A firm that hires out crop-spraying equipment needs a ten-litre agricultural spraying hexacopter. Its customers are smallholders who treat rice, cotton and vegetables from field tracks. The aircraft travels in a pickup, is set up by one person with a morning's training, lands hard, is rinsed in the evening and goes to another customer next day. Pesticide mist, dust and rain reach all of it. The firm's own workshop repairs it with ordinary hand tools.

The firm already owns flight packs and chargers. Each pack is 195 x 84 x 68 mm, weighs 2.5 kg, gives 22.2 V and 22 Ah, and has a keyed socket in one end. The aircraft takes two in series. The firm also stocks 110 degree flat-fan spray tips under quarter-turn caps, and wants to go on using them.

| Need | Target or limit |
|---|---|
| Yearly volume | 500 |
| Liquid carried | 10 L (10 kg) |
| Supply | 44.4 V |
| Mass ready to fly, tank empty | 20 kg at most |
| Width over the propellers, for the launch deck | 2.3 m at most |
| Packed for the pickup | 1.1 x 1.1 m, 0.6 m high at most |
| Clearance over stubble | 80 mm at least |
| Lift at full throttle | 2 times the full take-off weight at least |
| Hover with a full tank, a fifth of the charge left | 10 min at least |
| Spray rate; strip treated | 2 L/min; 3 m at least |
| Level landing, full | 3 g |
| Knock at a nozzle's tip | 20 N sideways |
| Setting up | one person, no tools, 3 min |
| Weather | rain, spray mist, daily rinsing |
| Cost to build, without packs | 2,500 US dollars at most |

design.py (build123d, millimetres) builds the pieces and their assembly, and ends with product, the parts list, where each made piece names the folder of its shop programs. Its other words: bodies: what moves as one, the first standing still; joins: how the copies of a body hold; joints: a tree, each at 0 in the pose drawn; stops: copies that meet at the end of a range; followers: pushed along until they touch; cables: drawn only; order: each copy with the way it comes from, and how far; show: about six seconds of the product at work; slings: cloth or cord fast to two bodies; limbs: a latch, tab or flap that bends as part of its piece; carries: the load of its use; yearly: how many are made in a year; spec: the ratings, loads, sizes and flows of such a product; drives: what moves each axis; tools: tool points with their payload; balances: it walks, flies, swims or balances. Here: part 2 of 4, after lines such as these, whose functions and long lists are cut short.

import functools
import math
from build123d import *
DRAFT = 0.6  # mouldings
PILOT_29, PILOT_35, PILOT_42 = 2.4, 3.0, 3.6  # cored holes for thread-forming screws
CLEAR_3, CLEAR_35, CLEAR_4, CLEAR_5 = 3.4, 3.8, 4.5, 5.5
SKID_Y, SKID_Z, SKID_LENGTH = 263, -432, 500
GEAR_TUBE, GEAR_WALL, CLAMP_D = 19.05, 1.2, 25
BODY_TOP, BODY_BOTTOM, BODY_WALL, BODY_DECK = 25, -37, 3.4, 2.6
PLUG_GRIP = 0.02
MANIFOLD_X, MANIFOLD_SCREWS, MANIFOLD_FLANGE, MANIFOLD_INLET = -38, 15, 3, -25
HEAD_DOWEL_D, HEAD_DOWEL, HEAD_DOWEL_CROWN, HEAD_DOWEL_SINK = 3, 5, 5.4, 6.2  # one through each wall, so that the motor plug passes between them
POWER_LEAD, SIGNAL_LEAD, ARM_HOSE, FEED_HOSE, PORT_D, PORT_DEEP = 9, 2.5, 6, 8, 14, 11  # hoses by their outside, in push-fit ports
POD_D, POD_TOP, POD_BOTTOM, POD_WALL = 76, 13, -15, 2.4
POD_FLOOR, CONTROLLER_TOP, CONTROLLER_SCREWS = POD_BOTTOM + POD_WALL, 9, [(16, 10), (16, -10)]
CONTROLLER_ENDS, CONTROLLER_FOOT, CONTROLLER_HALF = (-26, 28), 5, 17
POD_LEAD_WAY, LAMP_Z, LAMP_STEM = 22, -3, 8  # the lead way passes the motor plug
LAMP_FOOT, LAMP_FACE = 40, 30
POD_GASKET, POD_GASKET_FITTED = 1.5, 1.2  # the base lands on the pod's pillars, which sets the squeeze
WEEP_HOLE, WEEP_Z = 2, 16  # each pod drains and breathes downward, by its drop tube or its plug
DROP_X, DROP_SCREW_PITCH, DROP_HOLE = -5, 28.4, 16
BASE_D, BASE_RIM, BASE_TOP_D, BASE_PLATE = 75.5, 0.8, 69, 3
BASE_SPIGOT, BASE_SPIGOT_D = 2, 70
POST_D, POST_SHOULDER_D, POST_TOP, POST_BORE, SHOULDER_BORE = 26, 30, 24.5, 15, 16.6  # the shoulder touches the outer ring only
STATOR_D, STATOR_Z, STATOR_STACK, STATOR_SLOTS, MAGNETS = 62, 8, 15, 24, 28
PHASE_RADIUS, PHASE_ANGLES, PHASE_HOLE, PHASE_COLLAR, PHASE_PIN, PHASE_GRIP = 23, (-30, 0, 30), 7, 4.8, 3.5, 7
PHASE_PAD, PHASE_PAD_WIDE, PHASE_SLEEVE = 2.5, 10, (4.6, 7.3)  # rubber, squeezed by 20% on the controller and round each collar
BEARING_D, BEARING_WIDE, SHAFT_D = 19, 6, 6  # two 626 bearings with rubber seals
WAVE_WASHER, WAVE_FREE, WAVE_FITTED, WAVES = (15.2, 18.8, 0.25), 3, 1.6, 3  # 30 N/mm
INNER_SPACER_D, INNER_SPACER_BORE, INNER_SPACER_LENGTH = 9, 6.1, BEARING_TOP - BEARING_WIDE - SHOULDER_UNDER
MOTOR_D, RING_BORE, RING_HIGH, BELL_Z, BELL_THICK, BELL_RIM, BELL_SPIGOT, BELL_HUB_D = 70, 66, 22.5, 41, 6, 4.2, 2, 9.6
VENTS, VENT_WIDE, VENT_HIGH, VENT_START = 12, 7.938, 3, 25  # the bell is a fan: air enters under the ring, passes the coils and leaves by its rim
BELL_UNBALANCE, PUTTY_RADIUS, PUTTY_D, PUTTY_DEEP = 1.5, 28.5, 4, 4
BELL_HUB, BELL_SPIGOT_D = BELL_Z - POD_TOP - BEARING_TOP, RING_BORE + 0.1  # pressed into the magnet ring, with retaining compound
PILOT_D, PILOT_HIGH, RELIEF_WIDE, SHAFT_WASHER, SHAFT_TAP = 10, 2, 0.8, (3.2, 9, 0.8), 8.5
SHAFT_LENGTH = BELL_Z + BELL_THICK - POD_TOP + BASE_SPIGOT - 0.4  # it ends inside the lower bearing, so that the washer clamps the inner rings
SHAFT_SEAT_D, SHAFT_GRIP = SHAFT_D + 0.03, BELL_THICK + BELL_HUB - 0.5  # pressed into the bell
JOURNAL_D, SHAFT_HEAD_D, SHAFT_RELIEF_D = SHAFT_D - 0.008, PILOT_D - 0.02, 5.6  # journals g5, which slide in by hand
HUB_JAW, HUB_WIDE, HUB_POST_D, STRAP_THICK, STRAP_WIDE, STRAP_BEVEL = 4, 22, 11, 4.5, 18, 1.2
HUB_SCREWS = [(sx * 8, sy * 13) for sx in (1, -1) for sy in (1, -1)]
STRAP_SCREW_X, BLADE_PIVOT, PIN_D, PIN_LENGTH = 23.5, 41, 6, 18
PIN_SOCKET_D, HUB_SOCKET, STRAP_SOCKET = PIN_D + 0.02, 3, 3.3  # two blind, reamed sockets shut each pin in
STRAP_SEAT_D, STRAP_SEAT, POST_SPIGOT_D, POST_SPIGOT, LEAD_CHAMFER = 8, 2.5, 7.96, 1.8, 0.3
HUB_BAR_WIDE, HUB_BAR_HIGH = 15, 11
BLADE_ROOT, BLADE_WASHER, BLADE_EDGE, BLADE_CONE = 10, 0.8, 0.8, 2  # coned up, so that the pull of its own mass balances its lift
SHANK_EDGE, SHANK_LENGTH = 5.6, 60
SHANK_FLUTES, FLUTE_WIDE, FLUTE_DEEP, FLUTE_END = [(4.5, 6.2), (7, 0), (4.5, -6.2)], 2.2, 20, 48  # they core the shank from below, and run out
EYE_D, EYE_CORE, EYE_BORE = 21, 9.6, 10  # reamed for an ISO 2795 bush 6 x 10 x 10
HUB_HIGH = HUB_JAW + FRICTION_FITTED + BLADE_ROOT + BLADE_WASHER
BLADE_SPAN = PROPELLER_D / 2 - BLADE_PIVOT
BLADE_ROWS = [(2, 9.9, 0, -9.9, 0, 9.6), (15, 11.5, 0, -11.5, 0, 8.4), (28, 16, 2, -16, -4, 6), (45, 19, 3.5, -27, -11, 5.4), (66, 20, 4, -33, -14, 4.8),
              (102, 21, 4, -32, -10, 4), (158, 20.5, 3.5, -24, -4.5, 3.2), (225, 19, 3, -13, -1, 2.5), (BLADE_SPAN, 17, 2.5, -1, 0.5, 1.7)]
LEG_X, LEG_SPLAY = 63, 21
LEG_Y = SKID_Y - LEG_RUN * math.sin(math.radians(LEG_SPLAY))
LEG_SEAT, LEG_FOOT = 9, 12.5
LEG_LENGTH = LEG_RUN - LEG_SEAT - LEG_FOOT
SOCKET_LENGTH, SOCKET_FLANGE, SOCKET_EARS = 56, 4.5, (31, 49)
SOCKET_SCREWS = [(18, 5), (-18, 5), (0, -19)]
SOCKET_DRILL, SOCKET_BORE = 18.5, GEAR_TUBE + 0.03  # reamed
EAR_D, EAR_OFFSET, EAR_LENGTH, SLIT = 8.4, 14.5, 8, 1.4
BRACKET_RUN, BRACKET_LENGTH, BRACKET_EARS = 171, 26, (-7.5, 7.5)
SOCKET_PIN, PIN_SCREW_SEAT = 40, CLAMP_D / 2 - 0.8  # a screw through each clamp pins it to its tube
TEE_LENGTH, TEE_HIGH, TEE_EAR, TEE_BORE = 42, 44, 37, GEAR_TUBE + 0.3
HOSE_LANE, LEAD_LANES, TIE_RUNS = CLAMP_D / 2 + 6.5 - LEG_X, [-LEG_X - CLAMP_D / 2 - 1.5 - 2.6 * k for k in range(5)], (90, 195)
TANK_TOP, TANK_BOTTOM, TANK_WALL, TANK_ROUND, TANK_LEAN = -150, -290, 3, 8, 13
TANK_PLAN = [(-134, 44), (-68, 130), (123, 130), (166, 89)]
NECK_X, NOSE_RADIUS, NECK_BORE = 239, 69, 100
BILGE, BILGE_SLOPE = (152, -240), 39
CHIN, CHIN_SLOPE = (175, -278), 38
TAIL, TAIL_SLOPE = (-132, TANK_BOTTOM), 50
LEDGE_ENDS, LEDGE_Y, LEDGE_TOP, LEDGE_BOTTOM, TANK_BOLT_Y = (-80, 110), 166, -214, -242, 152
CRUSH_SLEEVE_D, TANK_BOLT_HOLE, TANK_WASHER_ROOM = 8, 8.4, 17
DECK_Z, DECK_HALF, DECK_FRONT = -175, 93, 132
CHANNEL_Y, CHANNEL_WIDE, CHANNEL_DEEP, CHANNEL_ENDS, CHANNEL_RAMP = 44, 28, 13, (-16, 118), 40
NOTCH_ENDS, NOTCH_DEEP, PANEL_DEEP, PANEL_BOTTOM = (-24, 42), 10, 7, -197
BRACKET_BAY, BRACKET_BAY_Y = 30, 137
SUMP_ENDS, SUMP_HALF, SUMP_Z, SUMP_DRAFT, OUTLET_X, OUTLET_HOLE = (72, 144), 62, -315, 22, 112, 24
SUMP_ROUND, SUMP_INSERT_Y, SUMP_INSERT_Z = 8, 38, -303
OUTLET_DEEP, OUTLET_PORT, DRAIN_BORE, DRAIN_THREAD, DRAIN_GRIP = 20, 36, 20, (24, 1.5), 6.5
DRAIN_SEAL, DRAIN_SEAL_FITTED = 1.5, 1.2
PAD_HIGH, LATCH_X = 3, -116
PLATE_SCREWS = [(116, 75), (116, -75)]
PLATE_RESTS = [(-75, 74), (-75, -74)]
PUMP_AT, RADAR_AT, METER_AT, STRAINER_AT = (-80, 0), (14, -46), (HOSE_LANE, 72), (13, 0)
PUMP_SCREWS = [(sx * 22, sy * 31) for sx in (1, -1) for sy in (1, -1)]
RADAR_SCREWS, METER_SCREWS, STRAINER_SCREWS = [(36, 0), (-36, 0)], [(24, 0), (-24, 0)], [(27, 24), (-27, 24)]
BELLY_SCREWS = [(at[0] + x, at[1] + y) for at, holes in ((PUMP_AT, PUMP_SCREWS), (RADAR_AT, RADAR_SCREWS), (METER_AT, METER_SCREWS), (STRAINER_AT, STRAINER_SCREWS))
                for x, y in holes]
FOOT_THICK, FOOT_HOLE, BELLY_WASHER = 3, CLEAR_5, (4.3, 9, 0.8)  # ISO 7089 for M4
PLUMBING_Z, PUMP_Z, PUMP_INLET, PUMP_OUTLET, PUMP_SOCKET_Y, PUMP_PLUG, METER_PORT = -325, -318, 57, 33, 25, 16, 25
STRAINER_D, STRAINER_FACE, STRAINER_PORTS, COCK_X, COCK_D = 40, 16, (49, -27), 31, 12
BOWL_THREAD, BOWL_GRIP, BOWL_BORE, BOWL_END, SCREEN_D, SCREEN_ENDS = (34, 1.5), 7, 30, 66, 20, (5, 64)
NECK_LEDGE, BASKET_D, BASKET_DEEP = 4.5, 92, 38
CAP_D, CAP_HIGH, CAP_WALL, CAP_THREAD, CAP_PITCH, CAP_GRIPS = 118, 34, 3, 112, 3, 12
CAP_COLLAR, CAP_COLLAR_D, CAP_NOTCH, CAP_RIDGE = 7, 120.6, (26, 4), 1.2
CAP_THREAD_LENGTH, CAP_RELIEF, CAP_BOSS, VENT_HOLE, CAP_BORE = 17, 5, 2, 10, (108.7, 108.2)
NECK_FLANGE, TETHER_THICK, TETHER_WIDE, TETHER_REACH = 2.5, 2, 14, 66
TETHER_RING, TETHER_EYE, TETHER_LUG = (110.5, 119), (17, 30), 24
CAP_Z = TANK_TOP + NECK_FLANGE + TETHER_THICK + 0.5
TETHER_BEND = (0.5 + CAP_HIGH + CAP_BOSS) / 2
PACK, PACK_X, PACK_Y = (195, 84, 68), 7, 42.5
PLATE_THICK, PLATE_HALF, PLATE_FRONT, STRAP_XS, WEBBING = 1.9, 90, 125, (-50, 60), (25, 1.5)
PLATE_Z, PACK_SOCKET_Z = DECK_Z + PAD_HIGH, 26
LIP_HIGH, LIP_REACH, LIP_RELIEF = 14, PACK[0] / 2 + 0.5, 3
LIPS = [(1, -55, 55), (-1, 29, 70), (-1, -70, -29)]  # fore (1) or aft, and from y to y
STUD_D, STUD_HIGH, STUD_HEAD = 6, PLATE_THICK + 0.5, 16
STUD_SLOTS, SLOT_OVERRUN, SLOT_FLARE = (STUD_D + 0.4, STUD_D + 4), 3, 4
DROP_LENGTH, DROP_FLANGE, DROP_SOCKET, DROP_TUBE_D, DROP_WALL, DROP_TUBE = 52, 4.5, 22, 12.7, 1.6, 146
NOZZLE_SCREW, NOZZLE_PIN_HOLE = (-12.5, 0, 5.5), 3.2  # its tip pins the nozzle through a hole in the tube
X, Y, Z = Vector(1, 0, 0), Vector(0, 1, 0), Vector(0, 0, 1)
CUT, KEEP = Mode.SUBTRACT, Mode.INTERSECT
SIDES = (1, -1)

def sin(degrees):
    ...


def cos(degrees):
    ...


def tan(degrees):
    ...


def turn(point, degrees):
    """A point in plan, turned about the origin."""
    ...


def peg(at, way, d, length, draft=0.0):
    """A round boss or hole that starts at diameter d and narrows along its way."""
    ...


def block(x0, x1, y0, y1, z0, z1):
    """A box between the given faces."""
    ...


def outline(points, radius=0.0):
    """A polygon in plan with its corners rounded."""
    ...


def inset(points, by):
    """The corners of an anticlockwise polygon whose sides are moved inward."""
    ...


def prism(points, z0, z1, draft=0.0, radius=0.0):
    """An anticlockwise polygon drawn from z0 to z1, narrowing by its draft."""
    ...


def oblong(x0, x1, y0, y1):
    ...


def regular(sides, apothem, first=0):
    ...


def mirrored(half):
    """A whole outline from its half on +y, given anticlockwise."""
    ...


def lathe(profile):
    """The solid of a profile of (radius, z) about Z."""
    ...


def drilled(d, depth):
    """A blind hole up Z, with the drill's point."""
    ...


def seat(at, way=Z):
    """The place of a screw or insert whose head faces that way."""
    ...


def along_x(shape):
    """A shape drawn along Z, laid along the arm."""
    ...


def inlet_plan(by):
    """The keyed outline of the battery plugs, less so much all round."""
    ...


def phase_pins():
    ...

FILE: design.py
def make_pod_gasket():
    with BuildPart() as gasket:
        with BuildSketch():
            Circle(BASE_D / 2)
            Circle(BASE_SPIGOT_D / 2, mode=CUT)
        extrude(amount=POD_GASKET)
    return gasket.part


def make_phase_seal():
    """z = 0 under the motor base. Its sleeves close the holes round the stator's collars; its pad closes the controller's sockets, each by itself."""
    bore, outside = (d / 2 for d in PHASE_SLEEVE)
    high = BASE_SPIGOT + BASE_PLATE
    with BuildPart() as seal:
        with BuildSketch():
            SlotArc(Edge.make_three_point_arc(*phase_pins()), PHASE_PAD_WIDE)
        extrude(amount=-PHASE_PAD)
        with Locations(phase_pins()):
            add(lathe([(0, 0), (outside, 0), (outside, high - 1), (outside - 0.4, high), (0, high)]))
            add(lathe([(0, -PHASE_PAD), (bore, -PHASE_PAD), (bore, high - 1), (bore + 0.4, high), (0, high)]), mode=CUT)
    return seal.part


def make_inner_spacer():
    with BuildPart() as spacer:
        with BuildSketch():
            Circle(INNER_SPACER_D / 2)
            Circle(INNER_SPACER_BORE / 2, mode=CUT)
        extrude(amount=INNER_SPACER_LENGTH)
    return spacer.part


def putty_pockets():
    return [turn((PUTTY_RADIUS, 0), 360 / VENTS * k) for k in range(VENTS)]


def make_motor_bell():
    """z = 0 on the magnet ring."""
    r, spigot, hub, bore = MOTOR_D / 2, BELL_SPIGOT_D / 2, BELL_HUB_D / 2, SHAFT_D / 2
    with BuildPart() as bell:
        add(lathe([(bore, -BELL_HUB), (hub, -BELL_HUB), (hub, -BELL_SPIGOT), (spigot - 0.4, -BELL_SPIGOT), (spigot, 0.4 - BELL_SPIGOT), (spigot, 0),
                   (r - 0.8, 0), (r, 0.8), (r, BELL_RIM), (r - 5, BELL_THICK), (bore, BELL_THICK)]))
        with BuildSketch(Plane.XY.offset(VENT_HIGH)):
            with PolarLocations(VENT_START + 10, VENTS, start_angle=180 / VENTS):
                SlotCenterToCenter(20, VENT_WIDE)
        extrude(amount=-VENT_HIGH - BELL_SPIGOT, mode=CUT)
        add([peg((x, y, -BELL_SPIGOT), Z, 3, BELL_SPIGOT + BELL_THICK) for x, y in HUB_SCREWS], mode=CUT)  # M3
        add([Pos(x, y, -BELL_SPIGOT) * drilled(PUTTY_D, PUTTY_DEEP) for x, y in putty_pockets()], mode=CUT)
    return bell.part


def make_motor_shaft():
    """z = 0 under its head, which carries the bell's lift and centres the hub."""
    r, head, tight, neck = JOURNAL_D / 2, SHAFT_HEAD_D / 2, SHAFT_SEAT_D / 2, SHAFT_RELIEF_D / 2
    with BuildPart() as shaft:
        add(lathe([(0, PILOT_HIGH), (head - 0.4, PILOT_HIGH), (head, PILOT_HIGH - 0.4), (head, 0), (neck, 0), (neck, -RELIEF_WIDE), (tight, -RELIEF_WIDE),
                   (tight, 0.5 - SHAFT_GRIP), (r, -SHAFT_GRIP), (r, 0.4 - SHAFT_LENGTH), (r - 0.4, -SHAFT_LENGTH), (0, -SHAFT_LENGTH)]))
        add([peg((0, 0, -SHAFT_LENGTH), Z, 3, SHAFT_TAP), Pos(0, 0, -SHAFT_LENGTH) * drilled(2.5, SHAFT_TAP + 1.5)], mode=CUT)  # M3
    return shaft.part


def hub_plan():
    with BuildSketch() as plan:
        SlotCenterToCenter(2 * BLADE_PIVOT, HUB_WIDE)
        RectangleRounded(2 * HUB_SCREWS[0][0] + 9, 2 * HUB_SCREWS[0][1] + 9, 4.5)
        fillet([v for v in plan.vertices() if abs(abs(v.Y) - HUB_WIDE / 2) < 0.01 and abs(v.X) < 20], 1.9)
    return plan.sketch


def bar_plan():
    """The bar between the posts, which swells round the pilot."""
    lean = math.degrees(math.asin((HUB_BAR_WIDE - HUB_POST_D) / 2 / STRAP_SCREW_X))
    waist, end = turn((0, HUB_BAR_WIDE / 2), -lean), turn((0, HUB_POST_D / 2), -lean)
    half = [(STRAP_SCREW_X + end[0], end[1]), waist]
    with BuildSketch() as plan:
        add(outline(mirrored(half + [(-x, y) for x, y in half[::-1]])))
        Circle(HUB_BAR_WIDE / 2)
        with Locations((STRAP_SCREW_X, 0), (-STRAP_SCREW_X, 0)):
            Circle(HUB_POST_D / 2)
    return plan.sketch


def reamed_socket(d, deep):
    """A flat-bottomed hole up Z, with a lead-in."""
    return lathe([(0, 0), (d / 2 + LEAD_CHAMFER, 0), (d / 2, LEAD_CHAMFER), (d / 2, deep), (0, deep)])


def make_propeller_hub():
    post, spigot, top = HUB_POST_D / 2, POST_SPIGOT_D / 2, HUB_HIGH + POST_SPIGOT
    with BuildPart() as hub:
        extrude(hub_plan(), amount=HUB_JAW)
        extrude(bar_plan(), amount=HUB_BAR_HIGH)
        with Locations((STRAP_SCREW_X, 0), (-STRAP_SCREW_X, 0)):
            add(lathe([(0, HUB_BAR_HIGH), (post, HUB_BAR_HIGH), (post, HUB_HIGH), (spigot, HUB_HIGH), (spigot, top - LEAD_CHAMFER), (spigot - LEAD_CHAMFER, top), (0, top)]))
        add(peg((0, 0, 0), Z, PILOT_D, HUB_BAR_HIGH), mode=CUT)
        add([peg((s * STRAP_SCREW_X, 0, 0), Z, 5, top) for s in SIDES], mode=CUT)  # M5
        add([seat((s * BLADE_PIVOT, 0, HUB_JAW), -Z) * reamed_socket(PIN_SOCKET_D, HUB_SOCKET) for s in SIDES], mode=CUT)
        add([peg((x, y, 0), Z, CLEAR_3, HUB_JAW) for x, y in HUB_SCREWS], mode=CUT)
    return hub.part


def strap_plan():
    with BuildSketch() as plan:
        SlotCenterToCenter(2 * BLADE_PIVOT, STRAP_WIDE)
        with Locations((BLADE_PIVOT, 0), (-BLADE_PIVOT, 0)):
            Circle(HUB_WIDE / 2)
        fillet([v for v in plan.vertices() if abs(abs(v.Y) - STRAP_WIDE / 2) < 0.01], 8)
    return plan.sketch


def make_propeller_strap():
    with BuildPart() as strap:
        extrude(strap_plan(), amount=STRAP_THICK)
        chamfer(strap.edges().group_by(Axis.Z)[-1], STRAP_BEVEL)
        add([peg((s * STRAP_SCREW_X, 0, 0), Z, CLEAR_5, STRAP_THICK) for s in SIDES], mode=CUT)
        add([Pos(s * STRAP_SCREW_X, 0) * reamed_socket(STRAP_SEAT_D, STRAP_SEAT) for s in SIDES], mode=CUT)
        add([Pos(s * BLADE_PIVOT, 0) * reamed_socket(PIN_SOCKET_D, STRAP_SOCKET) for s in SIDES], mode=CUT)
    return strap.part


def blade_camber(x, nose_y, nose_z, tail_y, tail_z, thick):
    return min(max(x - 15, 0) / 50, 1) * 0.035 * (nose_y - tail_y)


def blade_section(x, nose_y, nose_z, tail_y, tail_z, thick):
    """A cambered aerofoil with a small land on both edges; along the shank the lands grow, until it fills the eye."""
    camber = blade_camber(x, nose_y, nose_z, tail_y, tail_z, thick)
    land = BLADE_EDGE + (SHANK_EDGE - BLADE_EDGE) * max(1 - x / SHANK_LENGTH, 0) ** 2
    fullness = ((0, 0), (0.08, 0.6), (0.3, 1), (0.65, 0.68), (1, 0))

    def skin(side):
        return [Vector(x, nose_y + (tail_y - nose_y) * t, nose_z + (tail_z - nose_z) * t + camber * 4 * t * (1 - t) + side * (land + (thick - land) * f) / 2)
                for t, f in fullness]

    back, face = skin(1), skin(-1)
    steps = [0, 0.2, 0.45, 0.72, 1]
    return Wire([Edge.make_spline(back, parameters=steps), Edge.make_line(back[-1], face[-1]),
                 Edge.make_spline(face[::-1], parameters=[1 - t for t in steps[::-1]]), Edge.make_line(face[0], back[0])])


def blade_rows(count=26):
    """Rows on smooth curves through the named ones, closest at the shank."""
    rows = [(x, y0, z0 + rise, y1, z1 + rise, thick) for x, y0, z0, y1, z1, thick in BLADE_ROWS for rise in [max(x - 15, 0) * tan(BLADE_CONE)]]
    rates = [[(v - u) / (b[0] - a[0]) for u, v in zip(a, b)] for a, b in zip(rows, rows[1:])]
    slopes = [rates[0], *([2 * p * q / (p + q) if p * q > 0 else 0 for p, q in zip(a, b)] for a, b in zip(rates, rates[1:])), rates[-1]]
    for i in range(count):
        x = rows[0][0] + (BLADE_SPAN - rows[0][0]) * (i / (count - 1)) ** 1.3
        k = max(n for n, row in enumerate(rows[:-1]) if row[0] <= x)
        h = rows[k + 1][0] - rows[k][0]
        t = (x - rows[k][0]) / h
        yield [(1 + 2 * t) * (1 - t) ** 2 * a + t * (1 - t) ** 2 * h * p + t * t * (3 - 2 * t) * b + t * t * (t - 1) * h * q
               for a, b, p, q in zip(rows[k], rows[k + 1], slopes[k], slopes[k + 1])]


def shank_flutes():
    half, under = FLUTE_WIDE / 2, -BLADE_ROOT / 2 - 2
    depth = Rot(90, 0, 0) * prism([(0, under), (FLUTE_END, under), (FLUTE_DEEP, 0.5), (0, 0.5)], -10, 10)
    return [(prism(oblong(x, FLUTE_END, y - half, y + half), under, 1, 1, 0.8) & depth).solid() for x, y in SHANK_FLUTES]


@functools.cache
def blade_moulding():
    with BuildPart() as blade:
        add(Solid.make_loft([blade_section(*row) for row in blade_rows()]))
        add([peg((0, 0, 0), Z * s, EYE_D, BLADE_ROOT / 2, 1) for s in SIDES])
        add([peg((0, 0, 0), Z * s, EYE_CORE, BLADE_ROOT / 2, -DRAFT) for s in SIDES], mode=CUT)
        add(shank_flutes(), mode=CUT)
    return blade.part


def make_blade_ccw():
    with BuildPart() as blade:
        add(blade_moulding())
        add(peg((0, 0, -BLADE_ROOT / 2), Z, EYE_BORE, BLADE_ROOT), mode=CUT)
    return blade.part


def make_blade_cw():
    with BuildPart() as blade:
        add(make_blade_ccw())
        mirror(about=Plane.XZ, mode=Mode.REPLACE)
    return blade.part


def make_drop_flange():
    """z = 0 on the pod's underside."""
    stop = DROP_SOCKET - DROP_LENGTH
    with BuildPart() as flange:
        with BuildSketch():
            SlotCenterToCenter(DROP_SCREW_PITCH, 22, rotation=90)
        extrude(amount=-DROP_FLANGE)
        add(peg((0, 0, 0), -Z, 19.5, DROP_LENGTH, 1.2))
        add(drop_bore(), mode=CUT)
        add(peg((0, 0, stop), -Z, DROP_TUBE_D + 0.3, DROP_SOCKET, -0.5), mode=CUT)
        add([peg((0, s * DROP_SCREW_PITCH / 2, 0), -Z, CLEAR_3, DROP_FLANGE) for s in SIDES], mode=CUT)
    return flange.part


def drop_bore():
    return peg((0, 0, 0), -Z, 15.5, DROP_LENGTH - DROP_SOCKET, 4.5)


def tube(d, wall, length):
    with BuildPart() as piece:
        with BuildSketch():
            Circle(d / 2)
            Circle(d / 2 - wall, mode=CUT)
        extrude(amount=length)
    return piece.part


def make_drop_tube():
    with BuildPart() as drop:
        add(tube(DROP_TUBE_D, DROP_WALL, DROP_TUBE))
        add([peg(NOZZLE_SCREW, X, NOZZLE_PIN_HOLE, -NOZZLE_SCREW[0]), peg((0, 0, WEEP_Z), -X, WEEP_HOLE, DROP_TUBE_D)], mode=CUT)
    return drop.part


# ---------------------------------------------------------------- Landing gear, drawn for a leg on the +y side

DOWN_LEG = Vector(0, sin(LEG_SPLAY), -cos(LEG_SPLAY))
OFF_LEG = Vector(0, cos(LEG_SPLAY), sin(LEG_SPLAY))
ON_LEG = Plane(origin=(0, 0, 0), x_dir=-X, z_dir=DOWN_LEG).location
BRACKET_AT = Vector(0, LEG_Y, BODY_BOTTOM) + DOWN_LEG * BRACKET_RUN
BRACKET_BOLT = Vector(0, TANK_BOLT_Y, LEDGE_TOP) - BRACKET_AT


def leg_pins():
    """How far down the leg the screws of the socket and of the bracket enter it."""
    return [run - LEG_SEAT for run in (SOCKET_PIN, BRACKET_RUN)]


def make_leg():
    with BuildPart() as leg:
        add(tube(GEAR_TUBE, GEAR_WALL, LEG_LENGTH))
        add([peg((0, 0, z), -X, PILOT_29, GEAR_TUBE) for z in leg_pins()], mode=CUT)
    return leg.part


def pin_hole(at, way):
    """For the screw that pins a clamp, with a flat for its head."""
    return [peg(at, way, 3.2, CLAMP_D), peg(Vector(at) + way * PIN_SCREW_SEAT, way, 6.4, 2)]


def make_skid():
    with BuildPart() as skid:
        add(along_x(Pos(0, 0, -SKID_LENGTH / 2) * tube(GEAR_TUBE, GEAR_WALL, SKID_LENGTH)))
        add([peg((s * LEG_X, 0, 0), -Z, PILOT_29, GEAR_TUBE) for s in SIDES], mode=CUT)
    return skid.part


def ear(at, way):
    """A pair of lugs for one clamp screw."""
    return [peg(at, way * s, EAR_D, EAR_LENGTH, 1) for s in SIDES]


def ear_holes(at, way):
    """Clear on the side of the head, a pilot hole on the other."""
    return [peg(at, way, CLEAR_35, EAR_LENGTH + 1), peg(at, -way, PILOT_35, EAR_LENGTH + 1)]


def leg_slit(start, end):
    """The slit along the outer side of a leg clamp; it widens toward the foot."""
    lean = (end - start) * tan(0.5)
    section = [(-SLIT / 2, start), (SLIT / 2, start), (SLIT / 2 + lean, end), (-SLIT / 2 - lean, end)]
    return ON_LEG * Solid.extrude(Face(Wire.make_polygon([(x, 0, z) for x, z in section])), Y * 25)


def leg_socket_room():
    """As moulded: the bore is drilled and reamed afterwards."""
    return [peg(DOWN_LEG * SOCKET_LENGTH, -DOWN_LEG, SOCKET_DRILL - 0.1, SOCKET_LENGTH + 7, 0.8), leg_slit(20, SOCKET_LENGTH)]


def flange_underside(x):
    """The socket's flange thins by its draft."""
    return abs(x) * tan(DRAFT) - SOCKET_FLANGE

def socket_moulding():
    flange = [(-24, 2), (-5, -25), (5, -25), (24, 2), (23, 11), (6, 19), (-6, 19), (-23, 11)]
    gable = [(30, 1), (-30, 1), *((x, flange_underside(x)) for x in (-30, 0, 30))]
    ears = [DOWN_LEG * s + OFF_LEG * EAR_OFFSET for s in SOCKET_EARS]
    with BuildPart() as socket:
        add(peg(DOWN_LEG * -8, DOWN_LEG, CLAMP_D, SOCKET_LENGTH + 8))
        split(bisect_by=Plane.XY, keep=Keep.BOTTOM)
        add(prism(flange, 0, -SOCKET_FLANGE - 1, 0, 4) & Rot(90, 0, 0) * prism(gable, -40, 40))
        add([lug for at in ears for lug in ear(at, X)])
        add([*leg_socket_room(), *pin_hole(DOWN_LEG * SOCKET_PIN, X)], mode=CUT)
        add([hole for at in ears for hole in ear_holes(at, X)], mode=CUT)
    return socket.part


def make_leg_socket():
    with BuildPart() as socket:
        add(socket_moulding())
        add(seat(DOWN_LEG * SOCKET_LENGTH, -DOWN_LEG) * drilled(SOCKET_DRILL, SOCKET_LENGTH - LEG_SEAT), mode=CUT)
        add(peg(DOWN_LEG * SOCKET_LENGTH, -DOWN_LEG, SOCKET_BORE, SOCKET_LENGTH - LEG_SEAT), mode=CUT)
        add([peg((x, y, 0), -Z, CLEAR_4, SOCKET_FLANGE) for x, y in SOCKET_SCREWS], mode=CUT)
    return socket.part


def bracket_room():
    return [peg(DOWN_LEG * (-BRACKET_LENGTH / 2), DOWN_LEG, GEAR_TUBE + 0.05, BRACKET_LENGTH), leg_slit(-BRACKET_LENGTH / 2, BRACKET_LENGTH / 2)]


def insert_core():
    """Cores the boss along the leg; the insert's hole is drilled over it."""
    return peg(BRACKET_BOLT + Z * 4 + DOWN_LEG * 6, -DOWN_LEG, 2.8, 10.2, 0.5)


def bracket_moulding():
    ears = [DOWN_LEG * s + OFF_LEG * EAR_OFFSET for s in BRACKET_EARS]
    y, z = BRACKET_BOLT.Y, BRACKET_BOLT.Z
    with BuildPart() as bracket:
        add(peg(DOWN_LEG * (-BRACKET_LENGTH / 2), DOWN_LEG, CLAMP_D, BRACKET_LENGTH))
        add([lug for at in ears for lug in ear(at, X)])
        add(peg(BRACKET_BOLT, Z, 11, 11.5))
        add(along_x(prism([(y, z), (y + 13, z), (y + 13, z + 23), (y + 6, z + 23), (y, z + 11)], -2.2, 2.2)))
        add([*bracket_room(), insert_core(), *pin_hole((0, 0, 0), X)], mode=CUT)
        add([hole for at in ears for hole in ear_holes(at, X)], mode=CUT)
    return bracket.part


def make_tank_bracket():
    with BuildPart() as bracket:
        add(bracket_moulding())
        add(seat(BRACKET_BOLT) * drilled(6, 8.5), mode=CUT)
    return bracket.part


def tee_room():
    lean = (TEE_HIGH - 20) * tan(0.5)
    slit = along_x(prism([(-SLIT / 2, 20), (SLIT / 2, 20), (SLIT / 2 + lean, TEE_HIGH), (-SLIT / 2 - lean, TEE_HIGH)], -25, 25))
    return [peg((0, 0, LEG_FOOT), Z, GEAR_TUBE + 0.05, TEE_HIGH - LEG_FOOT), peg((0, 0, LEG_FOOT), -Z, 16.6, LEG_FOOT - 3, 1), slit]


def make_skid_tee():
    """The skid runs along X, the leg up Z."""
    ears = [Vector(s * EAR_OFFSET, 0, TEE_EAR) for s in SIDES]
    with BuildPart() as tee:
        add(peg((-TEE_LENGTH / 2, 0, 0), X, CLAMP_D, TEE_LENGTH))
        add(peg((0, 0, 0), Z, CLAMP_D - 0.6, TEE_HIGH))
        add([lug for at in ears for lug in ear(at, Y)])
        add(tee_room(), mode=CUT)
        add(peg((-TEE_LENGTH / 2, 0, 0), X, TEE_BORE, TEE_LENGTH), mode=CUT)
        add([hole for at in ears for hole in ear_holes(at, Y)], mode=CUT)
        add(pin_hole((0, 0, 0), -Y), mode=CUT)
    return tee.part


# ---------------------------------------------------------------- Tank, in place

SUMP_FACE = Vector(cos(SUMP_DRAFT), 0, -sin(SUMP_DRAFT))


def sump_inserts():
    """On the sump's front face, above its round."""
    foot = Vector(SUMP_ENDS[1] - SUMP_ROUND, 0, SUMP_Z + SUMP_ROUND) + SUMP_FACE * SUMP_ROUND
    return [Vector(foot.X + (SUMP_INSERT_Z - foot.Z) * tan(SUMP_DRAFT), s * SUMP_INSERT_Y, SUMP_INSERT_Z) for s in SIDES]


def tank_undersides():
    """The planes that bound the tank below, with their normals outward."""
    return [Plane((0, 0, TANK_BOTTOM), z_dir=-Z),
            *[Plane((0, s * BILGE[0], BILGE[1]), z_dir=(0, s * sin(BILGE_SLOPE), -cos(BILGE_SLOPE))) for s in SIDES],
            Plane((CHIN[0], 0, CHIN[1]), z_dir=(sin(CHIN_SLOPE), 0, -cos(CHIN_SLOPE))),
            Plane((TAIL[0], 0, TAIL[1]), z_dir=(-sin(TAIL_SLOPE), 0, -cos(TAIL_SLOPE)))]


def swollen(core, by):
    """A solid grown all round, which rounds its edges."""
    return core.offset_3d([], by, kind=Kind.ARC)


def tank_hull(wall):
    """The faceted hull with its round nose."""
    shrink = TANK_ROUND * (1 - sin(TANK_LEAN)) / cos(TANK_LEAN)
    cheek = Vector(*TANK_PLAN[-1]) - Vector(NECK_X, 0)
    tangent = math.degrees(math.atan2(cheek.Y, cheek.X) - math.acos(NOSE_RADIUS / cheek.length))

    def plan(z, by):
        touch = Vector(NECK_X, 0) + Vector(*turn((NOSE_RADIUS, 0), tangent))
        corners = inset(mirrored([(touch.X, touch.Y)] + TANK_PLAN[::-1]), by)[1:-1]
        arc = [Vector(NECK_X, 0, z) + Vector(*turn((NOSE_RADIUS - by, 0), a)) for a in (-tangent, 0, tangent)]
        chain = [arc[2], *(Vector(*p, z) for p in corners), arc[0]]
        return Wire([Edge.make_three_point_arc(*arc), *(Edge.make_line(a, b) for a, b in zip(chain, chain[1:]))])

    with BuildPart() as core:
        extrude(Face(plan(TANK_TOP - TANK_ROUND, shrink)), amount=TANK_TOP - TANK_BOTTOM, dir=-Z, taper=-TANK_LEAN)
        for plane in tank_undersides():
            split(bisect_by=plane.offset(-TANK_ROUND), keep=Keep.BOTTOM)
    return swollen(core.part.solid(), TANK_ROUND - wall)


def tank_skin(wall):
    """The tank as a solid, or the room inside it: what stands out shrinks by the wall, what is sunk in grows."""
    def proud(x0, x1, y0, y1, z0, z1, draft, r=6):
        z0, z1 = (z0 + r, z1 - r) if z1 > z0 else (z0 - r, z1 + r)
        return swollen(prism(oblong(x0 + r, x1 - r, y0 + r, y1 - r), z0, z1, -draft), r - wall)

    def sunk(x0, x1, y0, y1, z0, draft, r=4):
        return swollen(prism(oblong(x0 + r, x1 - r, y0 + r, y1 - r), z0 + r, TANK_TOP + 20, -draft), r + wall)

    def channel(y, r=4):
        core = prism(oblong(CHANNEL_ENDS[0] - 60, CHANNEL_ENDS[1] - r, y + r - CHANNEL_WIDE / 2, y - r + CHANNEL_WIDE / 2), DECK_Z - CHANNEL_DEEP + r, DECK_Z + 10, -4)
        return swollen(core.split(Plane((CHANNEL_ENDS[0], 0, DECK_Z), z_dir=(sin(CHANNEL_RAMP), 0, cos(CHANNEL_RAMP))).offset(r)), r + wall)

    def pocket(at, way, deep, d=5):
        hole = peg(at, way, d + 2 * wall, deep + wall)
        return hole.fillet(wall, [hole.edges().sort_by(Axis(at, way))[-1]]) if wall else hole

    side = TANK_PLAN[1][1]
    with BuildPart() as skin:
        add(tank_hull(wall))
        add(proud(*LEDGE_ENDS, -LEDGE_Y, LEDGE_Y, LEDGE_BOTTOM, LEDGE_TOP, 0))
        add(proud(*SUMP_ENDS, -SUMP_HALF, SUMP_HALF, SUMP_Z, TANK_BOTTOM + 18, SUMP_DRAFT, SUMP_ROUND))
        add(sunk(-250, DECK_FRONT, -DECK_HALF, DECK_HALF, DECK_Z, 6), mode=CUT)
        add([channel(s * CHANNEL_Y) for s in SIDES], mode=CUT)
        add(sunk(*NOTCH_ENDS, -200, 200, TANK_TOP - NOTCH_DEEP, 8), mode=CUT)
        add([sunk(sx * LEG_X - BRACKET_BAY / 2, sx * LEG_X + BRACKET_BAY / 2, *sorted((sy * BRACKET_BAY_Y, sy * 200)), LEDGE_TOP, 2) for sx in SIDES for sy in SIDES], mode=CUT)
        back = [(side - PANEL_DEEP + 3 + (TANK_TOP - z) * tan(TANK_LEAN), z) for z in (PANEL_BOTTOM + 3, TANK_TOP + 10)]
        for s in SIDES:
            panel = along_x(prism([(s * y, z) for y, z in back + [(200, back[1][1]), (200, back[0][1])]], NOTCH_ENDS[0] + 8, NOTCH_ENDS[1] - 8))
            add(swollen(panel, 3 + wall), mode=CUT)
        # Pads for the battery plate, blind pockets for inserts, and a hole through the ledge for each bolt
        pads = [(LATCH_X, 0), *PLATE_SCREWS, *PLATE_RESTS]
        add([peg((x, y, DECK_Z - wall - 1), Z, 26 - wall, PAD_HIGH + 1, 35) for x, y in pads])
        add([pocket((x, y, PLATE_Z + 1), -Z, 11) for x, y in pads[:3]], mode=CUT)
        add([pocket((x, y, TANK_BOTTOM), Z, 10) for x, y in BELLY_SCREWS], mode=CUT)
        add([pocket(at, -SUMP_FACE, 10) for at in sump_inserts()], mode=CUT)
        bolts = [(sx * LEG_X, sy * TANK_BOLT_Y) for sx in SIDES for sy in SIDES]
        add([pocket((x, y, LEDGE_BOTTOM - 20), Z, 20, TANK_WASHER_ROOM) for x, y in bolts], mode=CUT)
        add([peg((x, y, LEDGE_BOTTOM), Z, TANK_BOLT_HOLE + 2 * wall, LEDGE_TOP - LEDGE_BOTTOM) for x, y in bolts], mode=CUT)
    return skin.part


def make_tank():
    with BuildPart() as tank:
        add(tank_skin(0))
        add(tank_skin(TANK_WALL), mode=CUT)
        add([peg((NECK_X, 0, TANK_TOP), -Z, NECK_BORE, TANK_WALL + 1), peg((OUTLET_X, 0, SUMP_Z), Z, OUTLET_HOLE, TANK_WALL + 1)], mode=CUT)
    return tank.part


def cap_notches():
    wide, high = CAP_NOTCH
    return prism(oblong(-wide / 2, wide / 2, -CAP_D, CAP_D), 0, high, 5)


def cap_moulding():
    """The filler cap from its rim, with a plain bore above its collar."""
    r, collar, mouth, roof, ridge = CAP_D / 2, CAP_COLLAR_D / 2, CAP_THREAD / 2 + 0.6, CAP_HIGH - CAP_WALL, CAP_HIGH + CAP_RIDGE
    with BuildPart() as cap:
        add(lathe([(mouth + 0.2, 0), (collar + 0.1, 0), (collar, CAP_COLLAR), (r, CAP_COLLAR), (r - 0.5, CAP_HIGH - 1.3), (r - 3, ridge), (r - 5, ridge), (r - 6, CAP_HIGH),
                   (14, CAP_HIGH), (13, CAP_HIGH + CAP_BOSS), (VENT_HOLE / 2, CAP_HIGH + CAP_BOSS), (VENT_HOLE / 2, roof + CAP_BOSS), (11, roof + CAP_BOSS), (12, roof),
                   (CAP_BORE[1] / 2, roof), (CAP_BORE[0] / 2, CAP_COLLAR), (mouth, CAP_COLLAR - 2)]))
        add([Rot(0, 0, 360 / CAP_GRIPS * k) * prism(oblong(r - 2, r + 0.9, -6, 6), CAP_COLLAR, CAP_HIGH - 4, 1.5, 0.7) for k in range(CAP_GRIPS)])
        add([Rot(0, 0, 60 + 120 * k) * prism(oblong(12, r - 8, -2, 2), CAP_HIGH, ridge, 15) for k in range(3)])
        add(cap_notches(), mode=CUT)
    return cap.part


def make_filler_cap():
    with BuildPart() as cap:
        add(cap_moulding())
        add(peg((0, 0, 0), Z, CAP_THREAD, CAP_COLLAR + CAP_THREAD_LENGTH + CAP_RELIEF), mode=CUT)  # M112 x 3
    return cap.part


def make_cap_tether():
    """z = 0 under its ring; the strap turns back over the cap to an eye on the vent."""
    top = TETHER_THICK + 2 * TETHER_BEND
    with BuildPart() as tether:
        for z, (hole, d) in ((0, TETHER_RING), (top, TETHER_EYE)):
            with BuildSketch(Plane.XY.offset(z)):
                Circle(d / 2)
                Rectangle(TETHER_REACH, TETHER_WIDE, align=(Align.MIN, Align.CENTER))
                if not z:
                    Rectangle(TETHER_REACH - 2, TETHER_LUG, align=(Align.MIN, Align.CENTER))
                Circle(hole / 2, mode=CUT)
            extrude(amount=TETHER_THICK)
        with BuildSketch(Plane.YZ.offset(TETHER_REACH)):
            Rectangle(TETHER_WIDE, TETHER_THICK, align=(Align.CENTER, Align.MIN))
        revolve(axis=Axis((TETHER_REACH, 0, TETHER_THICK + TETHER_BEND), -Y), revolution_arc=180)
    return tether.part


def plate_plan():
    """What stays flat; it ends where each lip begins to bend."""
    strap_y = PACK_Y + PACK[1] / 2 + WEBBING[1] / 2
    with BuildSketch() as plan:
        add(outline(mirrored([(PLATE_FRONT, PLATE_HALF), (-84, PLATE_HALF), (-104, 60), (-104, 26), (-127, 14)]), 5))
        for end, y0, y1 in LIPS:
            heel = PACK_X + end * (LIP_REACH - PLATE_THICK)
            add(outline(oblong(heel, heel + end * (PLATE_FRONT - heel if end > 0 else 18), y0 - LIP_RELIEF, y1 + LIP_RELIEF)), mode=CUT)
            with Locations((heel, y0 - LIP_RELIEF / 2), (heel, y1 + LIP_RELIEF / 2)):
                SlotCenterToCenter(2, LIP_RELIEF, mode=CUT)
        with Locations([(x, s * strap_y) for x in STRAP_XS for s in SIDES]):
            SlotOverall(WEBBING[0] + 6, 4, mode=CUT)
        for s in SIDES:
            with Locations([(x, s * 42) for x in range(-59, 80, 19)]):
                SlotOverall(68, 10, rotation=s * 65, mode=CUT)
        for (x, y), wide in zip(PLATE_SCREWS, STUD_SLOTS):
            with Locations((x - SLOT_OVERRUN + 10, y)):
                SlotCenterToCenter(20, wide, mode=CUT)
            with Locations((PLATE_FRONT, y)):
                Trapezoid(wide + 2 * SLOT_FLARE * tan(30), SLOT_FLARE, 60, rotation=90, align=(Align.CENTER, Align.MIN), mode=CUT)
        with Locations((LATCH_X, 0)):
            Circle(CLEAR_5 / 2, mode=CUT)
    return plan.sketch


def make_battery_plate():
    """A tray: it slides forward under two studs, and the wing screw locks it."""
    t = PLATE_THICK
    with BuildPart() as plate:
        extrude(plate_plan(), amount=t)
        for end, y0, y1 in LIPS:
            heel = PACK_X + end * (LIP_REACH - t)
            with BuildSketch(Plane.XZ.offset(-y1)):
                with Locations((heel, 2 * t)):
                    Circle(2 * t)
                    Circle(t, mode=CUT)
                add(outline(oblong(heel, heel + end * 2 * t, 0, 2 * t)), mode=KEEP)
                add(outline(oblong(heel + end * t, heel + end * 2 * t, 2 * t, LIP_HIGH)))
            extrude(amount=y1 - y0)
    return plate.part


# ---------------------------------------------------------------- Standard parts

HEADS = {"ISO4762": {3: (5.5, 3, 2.5), 5: (8.5, 5, 4)}, "ISO7380": {3: (5.7, 1.65, 2), 4: (7.6, 2.2, 2.5), 5: (9.5, 2.75, 3)},
         "TAPPING": {2.9: (5.5, 2.4, 2), 3.5: (6.6, 2.9, 2.5), 4.2: (8, 3.5, 3)}}


@functools.cache
def screw(kind, d, length):
    head, high, key = HEADS[kind][d]
    tip = (0.1 * d, 0.8 * d) if kind == "TAPPING" else (0.38 * d, 0.12 * d)
    crown = {"ISO4762": [(head / 2, 0.9 * high), (0.45 * head, high)], "ISO7380": [(head / 2, 0.15 * high), (0.45 * head, 0.4 * high), (0.3 * head, high)],
             "TAPPING": [(head / 2, 0.58 * high), (0.33 * head, high)]}[kind]
    with BuildPart() as piece:
        add(lathe([(0, -length), (tip[0], -length), (d / 2, tip[1] - length), (d / 2, 0), (head / 2, 0), *crown, (0, high)]))
        add(prism(regular(6, key / 2), high, high * 0.45), mode=CUT)
    return piece.part


def ring(bore, d, z0, z1):
    with BuildPart() as piece:
        add(lathe([(bore / 2, z0), (d / 2, z0), (d / 2, z1), (bore / 2, z1)]))
    return piece.part


def insert(d, length):
    return ring(d, d + 1, -length, 0)


def make_lock_nut():
    with BuildPart() as nut:
        add([prism(regular(6, 4), 0, 4.7), peg((0, 0, 4.7), Z, 7.5, 1.5, 20)])
        add(peg((0, 0, 0), Z, 5, 7), mode=CUT)
    return nut.part


def washer(bore, d, thick):
    return ring(bore, d, 0, thick)


def dowel(d, length):
    r, lead = d / 2, d / 10
    with BuildPart() as pin:
        add(lathe([(0, 0), (r - lead, 0), (r, lead), (r, length - lead), (r - lead, length), (0, length)]))
    return pin.part


def make_head_dowel():
    """z = 0 on its countersunk head, which keeps it out of the leads' way; its shank is drawn over the crests of its grooves."""
    r, crown = HEAD_DOWEL_D / 2 + 0.015, HEAD_DOWEL_CROWN / 2
    with BuildPart() as pin:
        add(lathe([(0, 0), (crown, 0), (r, r - crown), (r, 0.6 - HEAD_DOWEL), (r - 0.6, -HEAD_DOWEL), (0, -HEAD_DOWEL)]))
    return pin.part


def make_wave_washer():
    """z = 0 on the shoulder; it is drawn a little into the ring that it lifts."""
    bore, d, thick = WAVE_WASHER
    swing, step = (WAVE_FITTED + 0.2 - thick) / 2, 360 // WAVES // 8

    def rim(diameter, z):
        return Edge.make_spline([(*turn((diameter / 2, 0), a), z + swing * (1 + cos(WAVES * a))) for a in range(0, 360, step)], periodic=True)

    rims = [rim(bore, 0), rim(d, 0), rim(d, thick), rim(bore, thick)]
    with BuildPart() as spring:
        add(Solid(Shell([Face.make_surface_from_curves(rims[k - 1], rims[k]) for k in range(4)])))
    return spring.part


# ---------------------------------------------------------------- Bought units

def make_stator():
    r = STATOR_D / 2
    with BuildPart() as stator:
        with BuildSketch():
            Circle(r)
            Circle(r - 1.5, mode=CUT)
            with PolarLocations(r - 0.7, STATOR_SLOTS, start_angle=180 / STATOR_SLOTS):
                Rectangle(3, 1.8, mode=CUT)
            Circle(19)
            Circle(POST_D / 2 + 0.02, mode=CUT)
        extrude(amount=STATOR_STACK)
        coil = prism([(18.5, -2), (r - 1.3, -3.2), (r - 1.3, 3.2), (18.5, 2)], -2.3, STATOR_STACK + 2.3)
        add([Rot(0, 0, 360 / STATOR_SLOTS * k) * coil for k in range(STATOR_SLOTS)])
        # Each phase ends in a bullet pin, whose insulating collar passes through the seal in the base.
        collar = STATOR_Z + POD_TOP - CONTROLLER_TOP
        add([peg((x, y, 0), -Z, d, length) for x, y in phase_pins() for d, length in ((PHASE_COLLAR, collar - 0.5), (PHASE_PIN, collar + PHASE_GRIP))])
    return stator.part


def make_magnet_ring():
    """z = 0 under the bell."""
    with BuildPart() as rotor:
        add(ring(RING_BORE, MOTOR_D, -RING_HIGH, 0))
        with BuildSketch(Plane.XY.offset(-BELL_HUB)):
            with PolarLocations(STATOR_D / 2 + 1.5, MAGNETS):
                Rectangle(2, 5.6)
        extrude(amount=-STATOR_STACK)
    return rotor.part


def make_motor_controller():
    """Its aluminium foot is bedded in thermal paste on the pod's floor; the hose passes under the rest of it."""
    back, front = CONTROLLER_ENDS
    with BuildPart() as controller:
        add([prism(oblong(x, front, -CONTROLLER_HALF, CONTROLLER_HALF), 0, z, 0, 4) for x, z in ((back, CONTROLLER_TOP), (CONTROLLER_FOOT, POD_FLOOR))])
        add(peg((0, 0, CONTROLLER_TOP), -Z, 14, 2), mode=CUT)
        add([peg((x, y, CONTROLLER_TOP), -Z, PHASE_PIN, PHASE_GRIP + 1) for x, y in phase_pins()], mode=CUT)
        add([peg((x, y, POD_FLOOR), Z, 3, 7) for x, y in CONTROLLER_SCREWS], mode=CUT)  # M3
    return controller.part


def make_pod_lamp():
    with BuildPart() as lamp:
        add(prism(mirrored([(POD_D / 2 + 5, LAMP_FACE / 4), (POD_D / 2 + 3, LAMP_FACE / 2), (POD_D / 2 - 4, LAMP_FOOT / 2), (28, LAMP_FOOT / 2)]), POD_BOTTOM, 3, 0, 2))
        add(peg((0, 0, POD_BOTTOM), Z, POD_D + 0.8, 20), mode=CUT)
        add(peg((POD_D / 2 + 1, 0, LAMP_Z), -X, LAMP_STEM - 0.1, 6))
    return lamp.part


def make_skid_plug():
    r = GEAR_TUBE / 2
    with BuildPart() as plug:
        add(lathe([(0, 2), (r - 1, 2), (r, 1), (r, 0), (r - GEAR_WALL + 0.2, 0), (r - GEAR_WALL + 0.2, -11), (r - GEAR_WALL - 0.4, -12), (r - 3, -12), (r - 3, 0), (0, 0)]))
    return plug.part


def make_nozzle_body():
    """z = 0 at the drop tube's end; the anti-drip valve stands out along +x."""
    with BuildPart() as nozzle:
        add(lathe([(0, 14), (8.5, 14), (8.5, 9), (10.5, 8), (10.5, 3), (8, 2), (8, -34), (7, -34), (7, -46), (0, -46)]))
        add(Pos(0, 0, -16) * along_x(lathe([(0, 0), (9, 0), (9, 9), (14, 11), (15, 13), (15, 28), (9, 30), (8.5, 41), (0, 41)])))
        add(peg(NOZZLE_SCREW, X, 7.5, 6))
        add([peg((0, 0, 0), Z, DROP_TUBE_D + 0.2, 14), peg((0, 0, 0), -Z, 6, 10), peg((0, 0, 0), -Z, 4, 46)], mode=CUT)
        add(peg(NOZZLE_SCREW, X, 3, 8), mode=CUT)  # M3
    return nozzle.part


def make_nozzle_cap():
    with BuildPart() as cap:
        add(lathe([(7, -35), (12, -35), (12, -51), (9, -57), (5.5, -58), (5.5, -48), (7, -48)]))
        add([prism(oblong(-2, 2, s * 11, s * 15.5), -36, -50, 3) for s in SIDES])
    return cap.part


def make_nozzle_tip():
    """Its slot, and the fan, lie along y."""
    with BuildPart() as tip:
        add(lathe([(2.5, -46), (7, -46), (7, -48), (5.4, -48), (5.4, -58), (4.5, -66), (0.6, -67), (0.6, -62), (2.5, -58)]))
        add(Rot(90, 0, 0) * prism([(-0.8, -68), (0.8, -68), (0, -65)], -6, 6), mode=CUT)
    return tip.part


def make_filler_neck():
    """z = 0 on the tank."""
    top = CAP_Z - TANK_TOP + CAP_HIGH - CAP_WALL - 1.6
    with BuildPart() as neck:
        add(lathe([(47, -TANK_WALL), (NECK_BORE / 2, -TANK_WALL), (NECK_BORE / 2, 0), (66, 0), (65, NECK_FLANGE - 1), (63, NECK_FLANGE), (CAP_THREAD / 2, NECK_FLANGE), (CAP_THREAD / 2, top - 6),
                   (54, top - 6), (54, top), (51, top), (51, NECK_LEDGE), (47, NECK_LEDGE)]))
    return neck.part


def make_filler_basket():
    """z = 0 on the neck's ledge; it lifts out by its cross bar. The gauze over its windows is left undrawn"""
    r, foot = BASKET_D / 2, BASKET_D / 2 - 4
    with BuildPart() as basket:
        add(lathe([(0, -BASKET_DEEP), (foot, -BASKET_DEEP), (r, 0), (50.5, 0), (50.5, 2), (r - 1.3, 2), (foot - 1.3, 1.5 - BASKET_DEEP), (0, 1.5 - BASKET_DEEP)]))
        add([Rot(0, 0, 45 * k) * prism([(12, -3), (r + 1, -17), (r + 1, 17), (12, 3)], -BASKET_DEEP + 3, -4) for k in range(8)], mode=CUT)
        add([Rot(0, 0, 45 * k) * prism([(12, -3), (foot - 6, -13), (foot - 6, 13), (12, 3)], -BASKET_DEEP, 3 - BASKET_DEEP) for k in range(8)], mode=CUT)
        add(block(-1.5, 1.5, -r, r, 0, 12))
    return basket.part


def make_cap_vent():
    """z = 0 on the cap's boss."""
    with BuildPart() as vent:
        add(lathe([(1, -8), (VENT_HOLE / 2 - 1, -8), (VENT_HOLE / 2 + 0.8, -CAP_WALL), (VENT_HOLE / 2 + 0.2, -CAP_WALL), (VENT_HOLE / 2 + 0.2, 0),
                   (8, 0), (8, TETHER_THICK + 0.3), (13, TETHER_THICK + 0.3), (13, 4.5), (11, 5.5), (1, 5.5)]))
    return vent.part


def port(mouth, way, length):
    """A push-fit port for the feed hose, from its mouth inward: its body, and the room for the hose."""
    return peg(mouth, way, PORT_D, length), peg(mouth, way, FEED_HOSE, PORT_DEEP)


def make_tank_outlet():
    """z = 0 under the sump; the drain plug screws in from below, and the port points aft."""
    z, bore, tap = PLUMBING_Z - SUMP_Z, DRAIN_BORE / 2, DRAIN_THREAD[0] / 2
    body, room = port((-OUTLET_PORT, 0, z), X, OUTLET_PORT - 18)
    with BuildPart() as outlet:
        add(lathe([(bore, TANK_WALL), (OUTLET_HOLE / 2, TANK_WALL), (OUTLET_HOLE / 2, 0), (22, 0), (22, 4 - OUTLET_DEEP), (18, -OUTLET_DEEP),
                   (tap, -OUTLET_DEEP), (tap, DRAIN_GRIP - OUTLET_DEEP), (bore, DRAIN_GRIP - OUTLET_DEEP)]))
        add(body)
        add([room, peg((0, 0, z), -X, 6, OUTLET_PORT)], mode=CUT)
    return outlet.part


def make_drain_plug():
    """In place under the sump; it lets the rinsing water out."""
    head, tap, tip = -OUTLET_DEEP - DRAIN_SEAL_FITTED, DRAIN_THREAD[0] / 2, DRAIN_GRIP - OUTLET_DEEP - 0.7
    with BuildPart() as plug:
        add(lathe([(0, head - 4), (14, head - 4), (15, head - 3), (15, head), (tap, head), (tap, tip), (0, tip)]))
        add([peg((*turn((15.8, 0), 30 * k + 15), head - 4), Z, 3, 3) for k in range(12)], mode=CUT)
    return plug.part


def make_strainer_head():
    """z = 0 under the tank. The liquid passes the cock, the room round the screen, the screen, and leaves by the middle."""
    z, (inlet, outlet), floor = PLUMBING_Z - TANK_BOTTOM, STRAINER_PORTS, SCREEN_ENDS[0]
    gallery, (ear_x, ear_y) = (SCREEN_D + BOWL_THREAD[0]) / 4, STRAINER_SCREWS[0]
    foot = [(12, -8), (ear_x + 7, ear_y - 8), (ear_x + 7, ear_y + 7)]
    bodies, rooms = zip(port((inlet, 0, z), -X, inlet), port((outlet, 0, z), X, -outlet))
    with BuildPart() as head:
        with BuildSketch():
            add(outline(foot + [(-x, y) for x, y in foot[::-1]], 4))
            with Locations(STRAINER_SCREWS):
                Circle(FOOT_HOLE / 2, mode=CUT)
        extrude(amount=-FOOT_THICK)
        add([block(-8, 8, -8, 12, -FOOT_THICK, z), peg((0, -10, z), Y, STRAINER_D, STRAINER_FACE + 10), peg((COCK_X, 0, z + 9), -Z, COCK_D + 8, 21), *bodies])
        add(peg((0, STRAINER_FACE, z), -Y, BOWL_THREAD[0], STRAINER_FACE - floor), mode=CUT)
        add(peg((0, floor, z), Y, SCREEN_D - 2.2, 4))
        add([*rooms, peg((inlet, 0, z), -X, 6, inlet - gallery), peg((gallery, -3, z), Y, 6, floor + 3), peg((outlet, 0, z), X, 6, -outlet), peg((0, -5, z), Y, 12, 15)], mode=CUT)
        # The lever swings in a notch, whose sides are its stops.
        add([peg((COCK_X, 0, z + 7), -Z, COCK_D + 0.1, 19), block(COCK_X - 3, COCK_X + 12, -12, 3, z - 9, z - 12)], mode=CUT)
    return head.part


def make_stop_cock():
    """z = 0 on the passage; its lever points along it when it is open."""
    with BuildPart() as cock:
        add([peg((0, 0, 6.9), -Z, COCK_D, 20.9), block(0, 22, -3, 3, -9.2, -14)])
        add(peg((-COCK_D, 0, 0), X, 6, 2 * COCK_D), mode=CUT)
    return cock.part


def make_strainer_bowl():
    """Along its axis, from the middle of the head."""
    r, bore, collar = BOWL_THREAD[0] / 2, BOWL_BORE / 2, STRAINER_FACE + DRAIN_SEAL_FITTED
    with BuildPart() as bowl:
        add(lathe([(bore, STRAINER_FACE - BOWL_GRIP), (r, STRAINER_FACE - BOWL_GRIP), (r, collar), (STRAINER_D / 2, collar), (STRAINER_D / 2, collar + 4), (r, collar + 6),
                   (r, BOWL_END - 2), (r - 2, BOWL_END), (0, BOWL_END), (0, SCREEN_ENDS[1]), (bore, SCREEN_ENDS[1])]))
        add([Rot(0, 0, 60 * k) * block(r - 1, r + 1.5, -1.5, 1.5, collar + 5, BOWL_END - 6) for k in range(6)])
    return bowl.part


def make_strainer_screen():
    """A cage between the head's spigot and the bowl's floor. The gauze over its windows is left undrawn"""
    start, end = SCREEN_ENDS
    with BuildPart() as screen:
        add(ring(SCREEN_D - 2, SCREEN_D, start, end))
        add([Rot(0, 0, a) * block(-SCREEN_D, SCREEN_D, -5.5, 5.5, start + 4, end - 2) for a in (0, 90)], mode=CUT)
    return screen.part


def make_pump():
    """z = 0 under the tank."""
    axis, z = PUMP_Z - TANK_BOTTOM, PLUMBING_Z - TANK_BOTTOM
    bodies, rooms = zip(port((PUMP_INLET, 0, z), -X, PUMP_INLET - 45), port((HOSE_LANE - PUMP_AT[0], PUMP_OUTLET, z), -Y, PUMP_OUTLET - 20))
    with BuildPart() as pump:
        add(prism(oblong(-29, 29, -37, 37), 0, -FOOT_THICK, 0, 5))
        add([block(-26, 26, -12, 12, -FOOT_THICK, -10), peg((-55, 0, axis), X, 48, 62), prism(oblong(5, 45, -21, 21), -6, axis - 24, 0, 5), *bodies])
        add(pump_socket() * block(-8, 8, -5, 5, -8, 6))
        add([*rooms, pump_socket() * block(-7, 7, -4, 4, 0, 6), *[peg((x, y, 0), -Z, FOOT_HOLE, FOOT_THICK) for x, y in PUMP_SCREWS]], mode=CUT)
        add([peg((-45, 0, axis), X, 30.2, 40), peg((-5, 0, axis), X, 8.1, 25), peg((-25, 0, axis), -Z, 3, 25)], mode=CUT)
    return pump.part


def pump_socket():
    """The place of the plug in the pump's side."""
    return Plane(origin=(LEAD_LANES[3] - PUMP_AT[0], PUMP_SOCKET_Y, PUMP_Z - TANK_BOTTOM), x_dir=X, z_dir=Y).location


def make_pump_plug():
    with BuildPart() as plug:
        add([block(-7 - PLUG_GRIP, 7 + PLUG_GRIP, -4, 4, 0, 6), prism(oblong(-8, 8, -5, 5), 6, PUMP_PLUG, 0, 2)])
    return plug.part


def make_pump_rotor():
    with BuildPart() as rotor:
        add(along_x(lathe([(0, -44.9), (15, -44.9), (15, -5.1), (4, -5.1), (4, 19.5), (0, 19.5)])))
    return rotor.part


def make_flowmeter():
    z = PLUMBING_Z - TANK_BOTTOM
    bodies, rooms = zip(*(port((0, s * METER_PORT, z), -Y * s, METER_PORT) for s in SIDES))
    with BuildPart() as meter:
        with BuildSketch():
            SlotCenterToCenter(2 * METER_SCREWS[0][0], 12)
        extrude(amount=-FOOT_THICK)
        add([peg((0, 0, 0), -Z, 30, 44), *bodies])
        add([*rooms, peg((0, -METER_PORT, z), Y, 6, 2 * METER_PORT), *[peg((x, y, 0), -Z, FOOT_HOLE, FOOT_THICK) for x, y in METER_SCREWS]], mode=CUT)
    return meter.part

def make_radar():
    with BuildPart() as radar:
        add([prism(oblong(-42, 42, -22, 22), 0, -FOOT_THICK, 0, 6), prism(oblong(-28, 28, -22, 22), -FOOT_THICK, -17, 3, 5)])
        add([peg((x, y, 0), -Z, FOOT_HOLE, FOOT_THICK) for x, y in RADAR_SCREWS], mode=CUT)
    return radar.part


def make_manifold():
    elbow = Vector(HOSE_LANE - MANIFOLD_X, 0, MANIFOLD_INLET)
    body, room = port(elbow + Y * 10, -Y, 20)
    with BuildPart() as manifold:
        add([block(-14, 14, -10, 10, 0, -17), prism(oblong(-4, 4, -19, 19), 0, -MANIFOLD_FLANGE, 0, 3), peg(elbow - Y * 5, Z, 9.6, 9), body])
        add([peg((x, -22, -10), Y, 10, 44) for x in (-9, 9)])
        add([room, peg(elbow - Y * 5, Z, 5.6, 15), peg(elbow - Y * 8.4, Y, 6, 9), peg((-9, 0, -10), X, 5, 18), *[peg((x, -22, -10), Y, 4, 44) for x in (-9, 9)]], mode=CUT)
        add([peg((x, s * 22, -10), -Y * s, ARM_HOSE, PORT_DEEP) for x in (-9, 9) for s in SIDES], mode=CUT)
        add([peg((0, s * MANIFOLD_SCREWS, 0), -Z, CLEAR_3, MANIFOLD_FLANGE) for s in SIDES], mode=CUT)
    return manifold.part


def case(length, wide, high, radius=3):
    with BuildPart() as box:
        add(prism(oblong(-length / 2, length / 2, -wide / 2, wide / 2), 0, high, 0, radius))
        chamfer(box.edges().group_by(Axis.Z)[-1], 1)
    return box.part


def make_satellite_receiver():
    with BuildPart() as puck:
        add(lathe([(0, 0), (25, 0), (27, 3), (27, 11), (22, 15), (0, 15)]))
    return puck.part


def pack_socket():
    """The place of the plug in a pack's back."""
    return Plane(origin=(18 - PACK[0] / 2, 0, PACK_SOCKET_Z), x_dir=Z, z_dir=X).location


def make_flight_pack():
    with BuildPart() as pack:
        Box(*PACK, align=(Align.CENTER, Align.CENTER, Align.MIN))
        fillet(pack.edges(), 5)
        add(pack_socket() * prism(inlet_plan(2), -6, -18), mode=CUT)
    return pack.part


def make_pack_strap():
    """z = 0 under the battery plate."""
    half, high, t = PACK_Y + PACK[1] / 2, PLATE_THICK + PACK[2], WEBBING[1]
    with BuildPart() as strap:
        add(along_x(prism(oblong(-half - t, half + t, -t, high + t), -WEBBING[0] / 2, WEBBING[0] / 2, 0, t + 0.1)))
        add(along_x(prism(oblong(-half, half, 0, high), -WEBBING[0], WEBBING[0])), mode=CUT)
    return strap.part


def make_plate_latch():
    with BuildPart() as latch:
        add([lathe([(0, -9), (2, -9), (2, 0), (6, 0), (5, 7), (5, 14), (0, 14)]), prism(oblong(-12, 12, -3, 3), 7, 14, 0, 2.5)])
    return latch.part


def make_plate_screw():
    """z = 0 on the deck's pad; the tray slides under its head."""
    head = STUD_HEAD / 2
    with BuildPart() as stud:
        add(lathe([(0, -7), (2, -7), (2, 0), (STUD_D / 2, 0), (STUD_D / 2, STUD_HIGH), (head - 1, STUD_HIGH), (head, STUD_HIGH + 1), (head, STUD_HIGH + 2.5), (0, STUD_HIGH + 2.5)]))
        add(prism(regular(6, 1.25), STUD_HIGH + 2.5, STUD_HIGH + 0.5), mode=CUT)
    return stud.part


def make_socket():
    """An XT60 socket on the board; its chamfered end is the key."""
    with BuildPart() as socket:
        add(prism(xt60(0), 0, 14))
        add(prism(xt60(0.8), 7, 14), mode=CUT)
    return socket.part


def xt60(by):
    return inset([(4, 8), (-4, 8), (-4, -5), (-1.5, -8), (1.5, -8), (4, -5)], by)


def make_plug():
    with BuildPart() as plug:
        add([prism(xt60(0.8 - PLUG_GRIP), 7, 14), prism(xt60(0), 14, 22)])
    return plug.part
